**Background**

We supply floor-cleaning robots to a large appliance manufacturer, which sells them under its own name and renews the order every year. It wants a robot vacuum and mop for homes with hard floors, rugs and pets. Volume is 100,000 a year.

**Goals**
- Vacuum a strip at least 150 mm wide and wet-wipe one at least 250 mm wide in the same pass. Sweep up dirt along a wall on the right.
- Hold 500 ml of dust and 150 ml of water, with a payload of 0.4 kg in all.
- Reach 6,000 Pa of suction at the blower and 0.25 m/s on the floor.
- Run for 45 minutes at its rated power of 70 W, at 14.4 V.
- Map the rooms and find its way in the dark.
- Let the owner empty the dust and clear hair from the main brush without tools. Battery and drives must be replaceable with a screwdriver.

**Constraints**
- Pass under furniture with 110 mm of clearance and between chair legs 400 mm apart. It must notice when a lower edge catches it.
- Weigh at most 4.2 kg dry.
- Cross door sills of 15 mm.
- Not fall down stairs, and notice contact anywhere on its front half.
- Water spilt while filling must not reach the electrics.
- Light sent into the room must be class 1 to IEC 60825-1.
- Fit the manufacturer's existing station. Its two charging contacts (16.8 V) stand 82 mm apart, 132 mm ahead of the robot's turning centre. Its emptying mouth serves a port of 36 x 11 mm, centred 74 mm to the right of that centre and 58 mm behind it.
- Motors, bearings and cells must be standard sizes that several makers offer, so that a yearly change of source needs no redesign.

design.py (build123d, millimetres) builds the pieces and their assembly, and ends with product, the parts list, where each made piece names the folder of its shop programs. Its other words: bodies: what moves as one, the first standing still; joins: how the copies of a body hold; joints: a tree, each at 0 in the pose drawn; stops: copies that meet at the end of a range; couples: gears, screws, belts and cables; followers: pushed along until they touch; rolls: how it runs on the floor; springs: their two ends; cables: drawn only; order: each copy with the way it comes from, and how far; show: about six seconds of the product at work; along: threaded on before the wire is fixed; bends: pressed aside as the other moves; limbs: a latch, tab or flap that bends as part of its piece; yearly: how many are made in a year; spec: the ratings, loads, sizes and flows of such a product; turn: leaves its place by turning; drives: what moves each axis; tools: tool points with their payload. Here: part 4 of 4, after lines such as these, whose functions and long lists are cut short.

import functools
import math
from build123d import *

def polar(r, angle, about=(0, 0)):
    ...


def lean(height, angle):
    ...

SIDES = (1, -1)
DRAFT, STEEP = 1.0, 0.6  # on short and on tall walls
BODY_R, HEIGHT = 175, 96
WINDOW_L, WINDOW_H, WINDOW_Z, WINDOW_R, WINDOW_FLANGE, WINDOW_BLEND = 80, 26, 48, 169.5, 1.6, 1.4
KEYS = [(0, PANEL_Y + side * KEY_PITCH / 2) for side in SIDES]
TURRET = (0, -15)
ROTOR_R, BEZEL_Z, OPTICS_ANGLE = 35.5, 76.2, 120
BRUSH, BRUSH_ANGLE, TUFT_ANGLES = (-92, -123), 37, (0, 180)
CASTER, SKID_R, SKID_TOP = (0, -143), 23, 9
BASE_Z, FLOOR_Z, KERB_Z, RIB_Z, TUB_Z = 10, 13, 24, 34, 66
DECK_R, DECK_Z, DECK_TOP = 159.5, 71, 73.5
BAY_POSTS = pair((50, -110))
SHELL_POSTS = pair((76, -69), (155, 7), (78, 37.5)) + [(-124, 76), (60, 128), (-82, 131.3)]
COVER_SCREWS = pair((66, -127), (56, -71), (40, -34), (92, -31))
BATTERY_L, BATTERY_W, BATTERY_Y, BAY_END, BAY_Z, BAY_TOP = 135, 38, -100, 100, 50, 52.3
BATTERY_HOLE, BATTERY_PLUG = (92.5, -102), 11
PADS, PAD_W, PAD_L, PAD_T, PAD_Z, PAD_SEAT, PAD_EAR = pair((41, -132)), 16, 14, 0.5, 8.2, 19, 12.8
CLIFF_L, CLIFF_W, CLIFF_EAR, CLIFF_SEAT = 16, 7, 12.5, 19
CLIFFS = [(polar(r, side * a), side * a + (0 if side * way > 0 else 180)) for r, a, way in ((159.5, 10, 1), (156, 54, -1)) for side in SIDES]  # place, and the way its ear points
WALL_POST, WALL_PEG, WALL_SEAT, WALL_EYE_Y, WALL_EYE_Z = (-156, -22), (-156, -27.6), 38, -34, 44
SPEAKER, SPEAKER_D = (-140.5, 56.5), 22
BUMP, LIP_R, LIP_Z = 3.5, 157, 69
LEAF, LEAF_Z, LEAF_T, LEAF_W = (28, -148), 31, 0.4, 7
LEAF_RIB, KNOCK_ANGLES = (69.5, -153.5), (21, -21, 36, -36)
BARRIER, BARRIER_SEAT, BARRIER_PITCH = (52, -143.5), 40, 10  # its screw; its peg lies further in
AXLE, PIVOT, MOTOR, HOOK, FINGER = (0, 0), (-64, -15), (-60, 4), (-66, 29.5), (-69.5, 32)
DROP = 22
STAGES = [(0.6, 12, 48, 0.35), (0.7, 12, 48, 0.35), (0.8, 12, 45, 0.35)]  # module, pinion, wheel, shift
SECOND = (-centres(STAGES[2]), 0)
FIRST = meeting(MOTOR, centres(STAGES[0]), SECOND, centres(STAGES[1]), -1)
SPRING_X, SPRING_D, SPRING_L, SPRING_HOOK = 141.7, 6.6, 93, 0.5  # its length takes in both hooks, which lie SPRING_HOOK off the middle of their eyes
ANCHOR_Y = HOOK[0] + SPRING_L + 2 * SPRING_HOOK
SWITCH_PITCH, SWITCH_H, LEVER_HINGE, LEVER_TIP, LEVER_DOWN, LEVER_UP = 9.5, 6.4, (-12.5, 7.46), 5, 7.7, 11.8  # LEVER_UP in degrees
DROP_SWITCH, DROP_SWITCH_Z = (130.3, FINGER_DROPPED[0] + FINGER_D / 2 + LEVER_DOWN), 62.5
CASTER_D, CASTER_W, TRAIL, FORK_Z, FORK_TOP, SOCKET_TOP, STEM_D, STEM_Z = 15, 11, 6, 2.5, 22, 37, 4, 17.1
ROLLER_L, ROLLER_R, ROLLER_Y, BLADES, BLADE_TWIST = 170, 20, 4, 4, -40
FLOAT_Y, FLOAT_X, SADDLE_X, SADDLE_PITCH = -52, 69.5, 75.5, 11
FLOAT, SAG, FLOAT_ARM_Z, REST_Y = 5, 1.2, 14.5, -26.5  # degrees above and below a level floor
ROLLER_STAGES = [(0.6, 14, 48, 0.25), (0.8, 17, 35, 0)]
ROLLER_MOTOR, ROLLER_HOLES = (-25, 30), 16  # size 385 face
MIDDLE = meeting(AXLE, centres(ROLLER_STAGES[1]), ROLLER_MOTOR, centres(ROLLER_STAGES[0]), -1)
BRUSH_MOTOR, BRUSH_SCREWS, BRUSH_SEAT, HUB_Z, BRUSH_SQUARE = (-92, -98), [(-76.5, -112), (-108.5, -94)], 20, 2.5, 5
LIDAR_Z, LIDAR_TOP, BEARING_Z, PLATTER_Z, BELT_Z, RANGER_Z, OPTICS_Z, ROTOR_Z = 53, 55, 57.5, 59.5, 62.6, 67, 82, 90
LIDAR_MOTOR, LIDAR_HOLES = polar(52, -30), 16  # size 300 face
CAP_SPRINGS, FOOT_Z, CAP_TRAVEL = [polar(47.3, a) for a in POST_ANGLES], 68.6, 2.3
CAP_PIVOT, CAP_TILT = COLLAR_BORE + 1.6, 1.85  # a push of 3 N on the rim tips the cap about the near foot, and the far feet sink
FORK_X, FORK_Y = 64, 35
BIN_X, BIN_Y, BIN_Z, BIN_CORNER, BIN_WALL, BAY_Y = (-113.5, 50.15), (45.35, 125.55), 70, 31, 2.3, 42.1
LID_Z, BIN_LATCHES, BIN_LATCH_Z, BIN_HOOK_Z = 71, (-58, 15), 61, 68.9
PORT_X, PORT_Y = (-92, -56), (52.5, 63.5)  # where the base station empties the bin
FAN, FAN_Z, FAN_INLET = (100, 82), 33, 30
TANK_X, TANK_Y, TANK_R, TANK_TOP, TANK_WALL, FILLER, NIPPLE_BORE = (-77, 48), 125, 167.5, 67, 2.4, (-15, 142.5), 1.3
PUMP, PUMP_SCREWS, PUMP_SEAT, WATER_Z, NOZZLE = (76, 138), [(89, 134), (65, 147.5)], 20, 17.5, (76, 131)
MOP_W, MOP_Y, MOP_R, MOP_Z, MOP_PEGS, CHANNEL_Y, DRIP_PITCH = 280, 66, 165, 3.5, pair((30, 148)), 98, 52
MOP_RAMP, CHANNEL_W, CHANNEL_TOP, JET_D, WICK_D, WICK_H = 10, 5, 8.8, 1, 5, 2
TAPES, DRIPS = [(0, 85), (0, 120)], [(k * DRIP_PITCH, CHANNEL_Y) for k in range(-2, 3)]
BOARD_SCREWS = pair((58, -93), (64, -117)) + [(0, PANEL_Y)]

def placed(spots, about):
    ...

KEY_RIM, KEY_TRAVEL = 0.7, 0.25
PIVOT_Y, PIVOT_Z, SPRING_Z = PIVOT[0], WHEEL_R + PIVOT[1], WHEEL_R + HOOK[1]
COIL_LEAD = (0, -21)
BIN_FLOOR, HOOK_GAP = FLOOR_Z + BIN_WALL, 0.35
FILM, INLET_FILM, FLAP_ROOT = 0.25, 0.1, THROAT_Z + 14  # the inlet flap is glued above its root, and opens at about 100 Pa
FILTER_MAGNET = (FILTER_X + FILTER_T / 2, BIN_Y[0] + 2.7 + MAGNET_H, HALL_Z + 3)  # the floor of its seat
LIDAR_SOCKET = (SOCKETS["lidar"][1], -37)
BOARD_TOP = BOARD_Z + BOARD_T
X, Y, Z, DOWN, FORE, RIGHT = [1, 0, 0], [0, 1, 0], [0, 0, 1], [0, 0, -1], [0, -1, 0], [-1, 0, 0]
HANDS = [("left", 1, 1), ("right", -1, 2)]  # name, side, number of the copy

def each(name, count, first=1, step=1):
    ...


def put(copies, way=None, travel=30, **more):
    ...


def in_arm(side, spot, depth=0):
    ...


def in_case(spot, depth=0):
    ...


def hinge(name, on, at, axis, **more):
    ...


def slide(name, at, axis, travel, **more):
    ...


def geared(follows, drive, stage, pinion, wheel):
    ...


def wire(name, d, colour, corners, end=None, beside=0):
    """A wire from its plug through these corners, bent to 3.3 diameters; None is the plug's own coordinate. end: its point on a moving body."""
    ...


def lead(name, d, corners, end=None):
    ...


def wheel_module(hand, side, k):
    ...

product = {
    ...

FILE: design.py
    "bodies": {
        "frame": ["Chassis-1"],
        **{f"{hand} arm": [f"{hand.title()} arm-1", f"{hand.title()} arm lid-1", *each("Arm screw", 4, k, 2), *each("Pivot pin", 2, k, 2), *each("Wheel motor screw", 2, k, 2),
                           *[f"{name}-{k}" for name in ("Wheel motor", "First pin", "Second pin", "Long bush", "Short bush")]] for hand, _, k in HANDS},
        **{f"{hand} wheel": [f"{name}-{k}" for name in ("Wheel shaft", "Final gear", "Wheel hub", "Tyre")] for hand, _, k in HANDS},
        **{f"{hand} second gear": [f"Second gear-{k}"] for hand, _, k in HANDS},
        **{f"{hand} first gear": [f"First gear-{k}"] for hand, _, k in HANDS},
        **{f"{hand} motor": [f"Wheel rotor-{k}", f"Wheel pinion-{k}"] for hand, _, k in HANDS},
        "caster": ["Caster fork-1", "Caster stem-1", "Stem ring-1", "Caster pin-1"],
        "caster roller": ["Caster roller-1"],
        "roller housing": ["Roller housing-1", *each("Float pin", 2), "Gear case-1", *each("Case screw", 2), "Gear case lid-1", *each("Case lid screw", 3), "Roller motor-1",
                           *each("Roller motor screw", 2), "Middle pin-1", "Short bush-3", "Roller bearing inner-1", "End cap-1", "Roller guard-1", "Guard lip-1",
                           "Bellows-1"],  # its flange stays with the frame
        "roller": ["Roller core-1", "Roller blades-1", *each("Hair seal", 2), "Roller bearing outer-1", "Socket gear-1"],
        "middle gear": ["Middle gear-1"],
        "roller motor": ["Roller rotor-1", "Roller pinion-1"],
        "side brush": ["Brush shaft-1", "Brush hub-1", *each("Tuft", 2), "Brush screw-1"],
        "lidar": ["Platter-1", "Lidar bearing outer-1", "Rotor coil-1", "Ranger-1", *each("Ranger screw", 2), "Rotor cover-1", *each("Rotor screw", 3)],
        "lidar motor": ["Lidar motor rotor-1", "Lidar pulley-1"],
        "lidar cap": ["Lidar cap-1"],
        "fan": ["Impeller-1"],
        "bumper": ["Bumper-1", "Window-1"],
        **{f"{hand} drop lever": [f"Switch lever-{k}"] for hand, _, k in HANDS},
        "home key": ["Key-1", "Key plunger-1"],
        "start key": ["Key-2", "Key plunger-2"],
        "top plate": ["Top plate-1", *each("Plate magnet", 4)],
        "bin": ["Bin-1", "Bin lid-1", "Lid gasket-1", "Filter-1", "Filter magnet-1", "Filter seal-1", "Inlet gasket-1", "Inlet flap-1", "Emptying flap-1"],
    },
    "joins": [
        *[join for hand, _, k in HANDS for join in (
            *[[name, f"{hand.title()} arm-1", "press"] for name in (f"Long bush-{k}", *each("Pivot pin", 2, k, 2))],
            [f"Short bush-{k}", f"{hand.title()} arm lid-1", "press"], [f"Wheel pinion-{k}", f"Wheel rotor-{k}", "press"], [f"Final gear-{k}", f"Wheel shaft-{k}", "press"],
            [f"Wheel hub-{k}", f"Wheel shaft-{k}", "press"], [f"Tyre-{k}", f"Wheel hub-{k}", "overmould"], [f"Key-{k}", f"Key plunger-{k}", "press"], [f"Key switch-{k}", "Main board-1", "solder"],
            [f"Float pin-{k}", "Roller housing-1", "press"], [f"Hair seal-{k}", "Roller core-1", "glue"], [f"Battery pad-{k}", "Battery-1", "glue"],
            [f"Chassis magnet-{k}", "Chassis-1", "glue"], [f"Mop magnet-{k}", "Mop plate-1", "glue"], [f"Mop magnet-{k}", f"Chassis magnet-{k}", "magnet"],
            [f"Mop tape-{k}", "Mop plate-1", "glue"], [f"Mop tape-{k}", "Mop pad-1", "sew"])],
        *[[name, "Top plate-1", "glue"] for name in each("Plate magnet", 4)], *[[name, "Upper shell-1", "glue"] for name in each("Deck magnet", 4)],
        ["Window-1", "Bumper-1", "glue"], ["Speaker-1", "Chassis-1", "glue"],
        ["Caster stem-1", "Caster fork-1", "press"], ["Caster pin-1", "Caster fork-1", "press"],
        ["Short bush-3", "Gear case lid-1", "press"], ["Roller pinion-1", "Roller rotor-1", "press"],
        ["Roller blades-1", "Roller core-1", "overmould"], ["Roller bearing outer-1", "Roller core-1", "glue"], ["Roller bearing inner-1", "End cap-1", "press"],
        ["Roller guard-1", "Roller housing-1", "snap"], ["Guard lip-1", "Roller guard-1", "glue"], ["Bellows-1", "Roller housing-1", "glue"],
        *[[name, "Brush hub-1", "glue"] for name in each("Tuft", 2)],
        ["Data receiver-1", "Lidar base-1", "glue"], ["Lidar bearing inner-1", "Lidar base-1", "glue"], ["Lidar bearing outer-1", "Platter-1", "glue"],
        ["Rotor coil-1", "Platter-1", "glue"], ["Lidar pulley-1", "Lidar motor rotor-1", "press"],
        ["Bin lid-1", "Bin-1", "snap"], ["Lid gasket-1", "Bin lid-1", "glue"], ["Filter seal-1", "Bin-1", "glue"], ["Filter magnet-1", "Filter-1", "glue"], ["Inlet gasket-1", "Bin-1", "glue"],
        ["Inlet flap-1", "Bin-1", "glue"], ["Emptying flap-1", "Bin-1", "glue"],  # each flap along its root only
        *[[name, "Mop plate-1", "press"] for name in each("Wick", len(DRIPS))],
        ["Duct gasket-1", "Chassis-1", "glue"], ["Filter gasket-1", "Duct-1", "glue"], ["Fan gasket-1", "Duct-1", "glue"], ["Exhaust gasket-1", "Fan-1", "glue"], ["Exhaust foam-1", "Exhaust duct-1", "glue"],
        ["Tank floor-1", "Tank-1", "weld"], ["Filler plug-1", "Tank-1", "press"], ["Water tube-1", "Tank-1", "press"], ["Water tube-1", "Pump-1", "press"],
        ["Filler gasket-1", "Tank-1", "glue"], ["Channel cover-1", "Mop plate-1", "glue"],
    ],
    "joints": [
        *[joint for hand, side, _ in HANDS for joint in (
            hinge(f"{hand} arm", "frame", in_arm(side, PIVOT), RIGHT, range=[0, DROP], lifted=True, holds_by="load"),  # the robot's weight presses it home
            hinge(f"{hand} wheel", f"{hand} arm", in_arm(side, AXLE), X), hinge(f"{hand} second gear", f"{hand} arm", in_arm(side, SECOND, 10), X),
            hinge(f"{hand} first gear", f"{hand} arm", in_arm(side, FIRST, 6), X), hinge(f"{hand} motor", f"{hand} arm", in_arm(side, MOTOR), X))],
        hinge("caster", "frame", [*CASTER, FORK_TOP + 4], Z), hinge("caster roller", "caster", [0, CASTER[1] + TRAIL, CASTER_D / 2], X),
        hinge("roller housing", "frame", [0, FLOAT_Y, ROLLER_R], X, range=[-SAG, FLOAT], lifted=True, holds_by="load"),  # it rides on its roller
        hinge("roller", "roller housing", [0, ROLLER_Y, ROLLER_R], X),
        hinge("middle gear", "roller housing", in_case(MIDDLE, 6), X), hinge("roller motor", "roller housing", in_case(ROLLER_MOTOR), X),
        hinge("side brush", "frame", [*BRUSH, FLOOR_Z], Z), hinge("fan", "frame", [*FAN, FAN_Z + 24], Z),
        hinge("lidar", "frame", [*TURRET, BEARING_Z + 2.5], Z), hinge("lidar motor", "frame", [*placed([LIDAR_MOTOR], TURRET)[0], LIDAR_Z], Z),
        {"name": "lidar cap", "type": "turn-slide", "on": "frame", "moves": "lidar cap", "at": [*polar(CAP_PIVOT, 0, TURRET), FOOT_Z + 2], "axis": DOWN, "about": RIGHT,
         "range": {"slide": [0, CAP_TRAVEL], "turn": [0, CAP_TILT]}},  # it tips about its other feet likewise
        slide("bumper", [0, -BODY_R, WINDOW_Z], Y, BUMP),  # it also swings on its springs when pushed at one side
        *[slide(name, [*spot, BOARD_TOP + 2], DOWN, KEY_TRAVEL, holds_by=[f"Key switch-{k}", f"Key plunger-{k}"]) for k, name, spot in zip((1, 2), ("home key", "start key"), KEYS)],
        *[hinge(f"{hand} drop lever", "frame", [side * (DROP_SWITCH[0] + LEVER_HINGE[0]), DROP_SWITCH[1] - LEVER_HINGE[1], DROP_SWITCH_Z + SWITCH_H / 2], [0, 0, side], range=[0, LEVER_UP])
          for hand, side, _ in HANDS],
        slide("top plate", [0, 0, DECK_TOP], Z, 90, loose=True),  # four pairs of magnets hold it down
        slide("bin", [-30, 84, FLOOR_Z], Z, 65, loose=True, after={"top plate": 90}),
    ],
    "stops": [
        *[{"joint": f"{hand} arm", "at": at, "between": [f"{hand.title()} arm-1", f"{hand.title()} wheel housing-1"]} for hand, _, _ in HANDS for at in (0, DROP)],
        {"joint": "roller housing", "at": -SAG, "between": ["Roller housing-1", "Chassis-1"]}, {"joint": "roller housing", "at": FLOAT, "between": ["Roller housing-1", "Lidar base-1"]},
        *[{"joint": f"lidar cap.{move}", "at": at, "between": ["Lidar cap-1", stop]} for move, end in (("slide", CAP_TRAVEL), ("turn", CAP_TILT)) for at, stop in ((0, "Collar-1"), (end, "Bezel-1"))],
        *[{"joint": "bumper", "at": at, "between": ["Bumper-1", "Bumper strip-1"]} for at in (0, BUMP)],
        *[{"joint": name, "at": KEY_TRAVEL, "between": [f"Key plunger-{k}", f"Key switch-{k}"]} for k, name in ((1, "home key"), (2, "start key"))],
    ],
    "couples": [
        *[couple for hand, _, k in HANDS for couple in (
            geared(f"{hand} second gear", f"{hand} wheel", STAGES[2], f"Second gear-{k}", f"Final gear-{k}"),
            geared(f"{hand} first gear", f"{hand} second gear", STAGES[1], f"First gear-{k}", f"Second gear-{k}"),
            geared(f"{hand} motor", f"{hand} first gear", STAGES[0], f"Wheel pinion-{k}", f"First gear-{k}"))],
        geared("middle gear", "roller", ROLLER_STAGES[1], "Middle gear-1", "Socket gear-1"), geared("roller motor", "middle gear", ROLLER_STAGES[0], "Roller pinion-1", "Middle gear-1"),
        {"follows": "lidar motor", "drive": "lidar", "between": ["Lidar pulley-1", "Platter-1"], "belt": "Belt-1"},
    ],
    "followers": [{"joint": f"{hand} drop lever", "between": [f"Switch lever-{k}", f"{hand.title()} arm-1"], "toward": -1} for hand, _, k in HANDS],  # the switch's own spring lifts its lever
    # Wheels: 7.5 N mm x 60 x 0.78, 5000 rpm / 60. Roller: 11 N mm x 7.06 x 0.85, 9200 rpm / 7.06. Lidar: 1 N mm x 5.5, 1800 rpm / 5.5.
    "drives": [
        *[{"joint": f"{hand} wheel", "by": [f"Wheel motor-{k}", f"Wheel rotor-{k}"], "rated": 0.35, "peak": 1.0, "speed": 500} for hand, _, k in HANDS],
        {"joint": "roller", "by": ["Roller motor-1", "Roller rotor-1"], "rated": 0.065, "peak": 0.25, "speed": 7800},
        {"joint": "side brush", "by": ["Brush gearmotor-1", "Brush shaft-1"], "rated": 0.03, "peak": 0.12, "speed": 1200},
        {"joint": "lidar", "by": ["Lidar motor-1", "Lidar motor rotor-1"], "rated": 0.005, "peak": 0.012, "speed": 1980},
        {"joint": "fan", "by": ["Fan-1", "Impeller-1"], "rated": 0.011, "peak": 0.014, "speed": 204000},
    ],
    "tools": [{"on": "Bin-1", "at": [-30, 84, 35], "payload_kg": 0.4}],
    "rolls": {"along": FORE, "wheels": [["left wheel", "Tyre-1"], ["right wheel", "Tyre-2"], ["caster roller", "Caster roller-1"]]},
    "springs": [
        *[{"copy": f"Wheel spring-{k}", "from": [f"{hand} arm", [side * SPRING_X, HOOK[0] + SPRING_HOOK, SPRING_Z]], "to": ["frame", [side * SPRING_X, ANCHOR_Y - SPRING_HOOK, SPRING_Z]]} for hand, side, k in HANDS],
        *[{"copy": f"Cap spring-{k}", "from": ["frame", [*spot, LIDAR_TOP]], "to": ["lidar cap", [*spot, FOOT_Z]]} for k, spot in enumerate(placed(CAP_SPRINGS, TURRET), 1)],
        *[{"copy": f"Bumper spring-{k}", "from": ["frame", [side * LEAF[0], LEAF[1], LEAF_Z]], "to": ["bumper", [side * LEAF_RIB[0], LEAF_RIB[1], LEAF_Z]]} for _, side, k in HANDS],
    ],
    "limbs": [
        {"name": "inlet flap", "of": "Inlet flap-1", "box": [[-40, 0, -1], [40, FLAP_ROOT, 1]], "at": [0, BIN_Y[0] + BIN_WALL + lean(BIN_Z - FLAP_ROOT, STEEP) + INLET_FILM / 2, FLAP_ROOT], "axis": X, "range": [0, 45]},
        {"name": "emptying flap", "of": "Emptying flap-1", "box": [[-100, PORT_Y[0] - 1, -1], [-50, 70, 1]], "at": [sum(PORT_X) / 2, PORT_Y[0] - 1, FLOOR_Z - FILM / 2], "axis": RIGHT, "range": [0, 25]},
    ],
    "bends": [*[[name, "Caster roller-1"] for name in each("Tuft", 2)], *[["Bellows-1", name] for name in ("Chassis-1", "Bin-1", "Inlet gasket-1", "Lidar base-1")], ["Inlet gasket-1", "Lidar base-1"]],
    # Rails: 14.4 V from the battery through a 10 A fuse and the main switch (fan 3.5 A, roller 1 A, wheels 2 x 0.6 A, brush 0.15 A); 5 V 3 A from a step-down converter that the battery or the dock
    # feeds (lidar motor, pump, speaker, and through a switch the lidar and the front sensor); 3.3 V 0.8 A from the 5 V rail (controller, mapping computer, gyroscope, encoders, small sensors).
    # The main switch is a MOSFET: the start key closes it, the controller holds it, and a long press, a low battery or an hour's idling off the dock lets it go. Off, the pack gives under 0.1 mA.
    # The dock's 16.8 V charger feeds the battery through the pads, a diode and a switch that the controller works; 330 ohms across that switch wake a pack that has cut off.
    # Each wheel: a DRV8871 bridge (limited to 1.25 A, which is the peak torque) and two encoder inputs on one six-way lead. Roller, brush, pump and lidar motor: a low-side MOSFET with its diode
    # and a lead of two wires. Roller (3.8 A stalled, on a 10 A plug) and brush (0.6 A) each have a shunt that the controller reads, and a resettable fuse that holds 1.5 and 0.2 A.
    # The fan has its own driver: supply, speed and tacho on a four-way lead. Every switch and sensor has an input and a lead of its own; the drop switches carry 1.5 mA.
    # There is no stop button: a key, the bumper, the lidar's cap, a cliff, a dropped wheel, a missing bin or filter, or a stalled brush makes the controller turn off all drives.
    "cables": [
        *lead("battery", 2, [(BATTERY_HOLE[0], None, None), (BATTERY_HOLE[0], None, 26), (BATTERY_L / 2 + BATTERY_PLUG, None, 26)]),
        wire("dock", 1.2, "black", [(None, -143.3, None), (None, -143.3, 46), (-29, -127, 46), (-29, -127, PAD_SEAT + 1)], beside=-0.6),
        wire("dock", 1.2, "red", [(None, -143.3, None), (None, -143.3, 46), (29, -127, 46), (29, -127, PAD_SEAT)], beside=0.6),
        *lead("fan", 1.4, [(None, -68, None), (FORK_X + 1.4, -54, 68.8), (FORK_X + 1.4, FAN[1], 68.6), (FAN[0] - 17, FAN[1], 66.8)]),
        *lead("pump", 1, [(None, -66, None), (FORK_X - 2.4, -50, 69), (FORK_X - 2.4, 100, 69), (PUMP[0], 124, 67), (*PUMP, 67), (*PUMP, FLOOR_Z + 39.6)]),
        *lead("roller", 1.6, [(None, -71, None), (56, -61, 49), (56, -52, 49)], ["roller housing", [56, ROLLER_Y + ROLLER_MOTOR[0] - 13.85, ROLLER_R + ROLLER_MOTOR[1]], Y]),
        *[wire("brush", 1.1, colour, [(BRUSH_MOTOR[0], None, None), (BRUSH_MOTOR[0], None, FLOOR_Z + 34.6)], beside=k) for k, colour in ((-0.5, "red"), (0.5, "black"))],
        *lead("lidar", 1, [(None, -72, None), (None, -64, 59), (None, TURRET[1] + LIDAR_SOCKET[1] - 6.5, 59)]),
        *[wire("lidar", 0.7, colour, [(None, -73.5, None), (None, -73.5, 51), (*TURRET, 51), (*TURRET, BEARING_Z - 2)], beside=k) for k, colour in ((-0.5, "white"), (0.5, "blue"))],
        *lead("lidar motor", 1, [(None, -68, None), (None, -68, 47), (-36.5, -66.2, 47)]),
        *lead("speaker", 1, [(None, -71, None), (2 - FORK_X, -52, 68), (2 - FORK_X, 30, 68), (-112, 30, 64), (-130, 50, 60), (*SPEAKER, 40), (*SPEAKER, FLOOR_Z + 4.8)]),
        *lead("bin", 0.9, [(None, -73, None), (16, -64, 66.5), (56.3, -49.3, 69), (56.3, 28, 69), (56.3, 37, 63.7), (FILTER_MAGNET[0] + 7.7, 37, 63.7)]),
        *lead("eye", 1, [(None, -145, None), (None, -145, WINDOW_Z), (None, -152.5, WINDOW_Z)]),
        *lead("wall", 0.9, [(None, -72, None), (-FORK_X - 2, -55, 68), (-FORK_X - 2, 26, 68), (-118, 26, 63.5), (-135, 38, 60.5), (-153, 38, 60.5), (-160.5, 24, 58),
                            (-160.5, WALL_EYE_Y, 60), (-160.5, WALL_EYE_Y, WALL_EYE_Z + 9.5)]),  # behind the wheel housing, clear of its arm and spring
        *[cable for hand, side, k in HANDS for cable in (
            *lead(f"{hand} wheel", 1.3, [(None, -44, None), (side * 104, -44, 62.5), (side * 104, -57, 62.5)], [f"{hand} arm", in_arm(side, (MOTOR[0], MOTOR[1] + 11), -35.3), DOWN]),
            *lead(f"{hand} drop", 0.9, [(side * 122, None, None), (side * 122, -72, 66), (side * 109, -62, 66), (side * 109, DROP_SWITCH[1] - 2, 65), (side * (DROP_SWITCH[0] - 14.7), DROP_SWITCH[1] - 2, 65)]),
            *lead(f"{hand} bump", 0.9, [(None, BARRIER[1], None), (None, BARRIER[1], BARRIER_SEAT + 4.7)]),
            *lead(f"{hand} front cliff", 0.9, [(None, -156, None), (None, -156, 36), (side * 32, -156, 28), (side * 32, -156, CLIFF_SEAT + 3.5)]),
            *lead(f"{hand} side cliff", 0.9, [(side * 92, None, None), (side * 114, -106, 56), (*CLIFFS[k + 1][0], 45), (*CLIFFS[k + 1][0], CLIFF_SEAT + 3.5)]))],
        *[{"d": 0.6, "finish": "copper", "through": [["lidar", [*polar(side / 2 - COIL_LEAD[1], OPTICS_ANGLE, TURRET), z], Z] for z in (PLATTER_Z, RANGER_Z)]} for side in SIDES],
    ],
    "order": [
        put("Chassis-1"), put(each("Chassis magnet", 2), DOWN, 10), put("Tail glide-1", DOWN, 10), put("Glide screw-1", Z, 60),
        put(each("Charging pad", 2), Z, 60), put(each("Pad screw", 4), Z, 50), put(each("Cliff sensor", 4), Z, 60), put(each("Cliff screw", 4), Z, 50),
        {"group": "case lid", "steps": [put("Gear case lid-1"), put("Short bush-3", RIGHT, 10)]},
        {"group": "roller drive", "steps": [
            put("Gear case-1"), put("Middle pin-1", X, 20), put(["Roller motor-1", "Roller rotor-1"], RIGHT, 20), put(each("Roller motor screw", 2), X, 20), put("Roller pinion-1", X, 20),
            put("Middle gear-1", X, 20), put("Socket gear-1", X, 20), put("@case lid", X, 20), put(each("Case lid screw", 3), X, 15)]},
        {"group": "roller unit", "steps": [put("Roller housing-1"), put("Float pin-1", X, 25), put("Float pin-2", RIGHT, 35), put("@roller drive", X, 50), put(each("Case screw", 2), RIGHT, 10)]},
        put("@roller unit", Z, 80), put(each("Pivot cap", 2), Z, 50), put(each("Pivot cap screw", 4), Z, 50), put("Bellows-1", Y, 25),
        put(["Brush gearmotor-1", "Brush shaft-1"], Z, 60), put(each("Gearmotor screw", 2), Z, 50),
        {"group": "duct", "steps": [put("Duct-1"), put("Filter gasket-1", RIGHT, 10), put("Fan gasket-1", Z, 40)]},
        put("Duct gasket-1", Z, 60), put("@duct", Z, 60), put(each("Duct screw", 2), DOWN, 15), put(each("Fan mount", 3), Z, 40),
        {"group": "exhaust", "steps": [put("Exhaust duct-1"), put("Exhaust foam-1", X, 15)]},
        put("@exhaust", Z, 60), put("Exhaust screw-1", Z, 60),
        {"group": "blower", "steps": [put(["Fan-1", "Impeller-1"]), put("Exhaust gasket-1", X, 15)]},
        put("@blower", Z, 50), put(each("Fan screw", 3), Z, 40),
        {"group": "water", "steps": [put("Tank-1"), put("Tank floor-1", DOWN, 10), put("Filler gasket-1", Z, 10), put("Water tube-1", X, 15), put("Pump-1", X, 15)]},
        put("@water", Z, 70), put(each("Tank screw", 2), DOWN, 15), put(each("Pump screw", 2), Z, 50), put("Speaker-1", Z, 60),
        put(each("Bumper spring", 2), FORE, 25), put(each("Leaf screw", 2), FORE, 25),
        put(each("Bump sensor", 2), Z), put(each("Bump sensor screw", 2), Z),
        put(["Front sensor-1", "Wall sensor-1"], Z, 40), put([*each("Front sensor screw", 2), "Wall sensor screw-1"], Z),
        *[step for hand in HANDS for step in wheel_module(*hand)],  # with their leads on, which are plugged in from above once the board is in
        {"group": "board", "steps": [put("Main board-1"), put(["Key switch-1", "Key plunger-1"], Z, 10), put(["Key switch-2", "Key plunger-2"], Z, 10)]},
        put("@board", Z, 20), put(each("Board screw", len(BOARD_SCREWS)), Z, 20), put(each("Key", 2), Z, 15),
        {"group": "rotor", "steps": [
            put("Platter-1"), put(["Lidar bearing outer-1", "Lidar bearing inner-1"], DOWN, 10), put("Rotor coil-1", DOWN, 10), put("Ranger-1", Z), put(each("Ranger screw", 2), Z),
            put("Rotor cover-1", Z), put(each("Rotor screw", 3), Z, 10)]},
        {"group": "lidar", "steps": [
            put("Lidar base-1"), put("Data receiver-1", DOWN, 20), put(["Lidar motor-1", "Lidar motor rotor-1"], DOWN, 20), put(each("Lidar motor screw", 2), Z, 20), put("Lidar pulley-1", Z, 20),
            put("Lidar board-1", Z, 20), put(each("Lidar board screw", 2), Z, 20), put("Bin sensor-1", Z, 20), put("Bin sensor screw-1", Z, 20),
            put("@rotor", Z, 20), put("Belt-1", in_place="wound"),  # stretched over both wheels
            put("Bezel-1", Z), put(each("Cap spring", 3), Z, 40), put("Lidar cap-1", Z, 40), put("Collar-1", Z, 35), put(each("Collar screw", 4), Z, 40)]},
        put("@lidar", Z, 40), put(each("Lidar screw", 4), Z, 50),
        {"group": "shell", "steps": [put("Upper shell-1"), put("Key panel-1", DOWN, 70), put(each("Panel screw", 2), Z, 15), put(each("Deck magnet", 4), Z, 15)]},
        put("@shell", Z, 90), put(each("Shell screw", len(BAY_POSTS + SHELL_POSTS)), Z, 45),
        {"group": "bumper", "steps": [put("Bumper-1"), put("Window-1", Y, 20)]},
        put("@bumper", FORE, 180), put("Bumper strip-1", DOWN, 25), put(each("Strip screw", 6), DOWN, 20),
        {"group": "battery", "steps": [put("Battery-1"), put(each("Battery pad", 2), Z, 10)]},
        put("@battery", DOWN, 55), put("Bottom cover-1", DOWN, 15), put(each("Cover screw", len(COVER_SCREWS)), DOWN, 20),
        {"group": "caster", "steps": [put("Caster fork-1"), put("Caster stem-1", DOWN), put("Stem ring-1", Z, 8), put("Caster roller-1", DOWN, 20), put("Caster pin-1", X, 40)]},
        put("@caster", DOWN, 42),
        {"group": "roller", "steps": [
            put("Roller core-1"), put("Roller blades-1", X, 180), put(["Roller bearing outer-1", "Roller bearing inner-1"], RIGHT, 10), put("Hair seal-1", RIGHT, 10), put("Hair seal-2", X, 15),
            put("End cap-1", RIGHT, 15)]},  # the blades are moulded on
        put("@roller", path=[[-6, 0, 0], [0, 0, -50]]),
        {"group": "guard", "steps": [put("Roller guard-1"), put("Guard lip-1", DOWN, 10)]},
        put("@guard", DOWN, 25),
        {"group": "side brush", "steps": [put("Brush hub-1"), put(each("Tuft", 2), Z, 15)]},
        put("@side brush", DOWN, 15), put("Brush screw-1", DOWN, 15),
        {"group": "mop", "steps": [put("Mop plate-1"), put(each("Mop magnet", 2), Z, 10), put("Channel cover-1", Z, 10), put(each("Wick", len(DRIPS)), DOWN, 10),
                                  put(each("Mop tape", 2), DOWN, 10), put("Mop pad-1", DOWN, 10)]},
        put("@mop", DOWN, 15),
        {"group": "bin lid", "steps": [put("Bin lid-1"), put("Lid gasket-1", DOWN, 20)]},
        {"group": "filter", "steps": [put("Filter-1"), put("Filter magnet-1", FORE, 10)]},
        {"group": "bin", "steps": [
            put("Bin-1"), put("Inlet flap-1", path=[[0, 5, 0], [0, 0, 60]]), put("Inlet gasket-1", FORE, 10), put("Filter seal-1", path=[[-3, 0, 0], [0, 0, 60]]), put("Emptying flap-1", DOWN, 10),
            put("@filter", Z, 60), put("@bin lid", path=[[0, 1.5, 0], [0, 0, 20]], turn={"at": [0, BIN_Y[1] + HOOK_GAP, BIN_HOOK_Z], "axis": RIGHT, "angle": 12})]},
        put("@bin", Z, 70), put("Filler plug-1", Z, 15),
        {"group": "top plate", "steps": [put("Top plate-1"), put(each("Plate magnet", 4), DOWN, 10)]},
        put("@top plate", Z, 40),
    ],
    "show": [
        {"move": {"start key": KEY_TRAVEL}, "seconds": 0.3},
        {"move": {"start key": 0, "lidar": 360, "fan": 720}, "seconds": 1},
        {"move": {"roll": 400, "lidar": 1440, "fan": 5040, "roller": 2880, "side brush": 1080}, "seconds": 3, "steady": True},
        {"move": {"bumper": BUMP, "lidar": 1620, "fan": 5760, "roller": 3240, "side brush": 1260}, "seconds": 0.4, "steady": True},
        {"move": {"roll": 250, "bumper": 0, "caster": 180, "lidar": 2160, "fan": 7920, "roller": 4680, "side brush": 1800}, "seconds": 1.5, "steady": True},
    ],
    "spec": {"size": [2 * BODY_R, None, HEIGHT], "grams": 3700, "volts": 14.4, "watts": 70,
             "flows": [{"of": "water", "bar": 0, "in": [*FILLER, 30], "out": [0, CHANNEL_Y, CHANNEL_TOP - 1], "bore": 1}]},  # to the jets
}
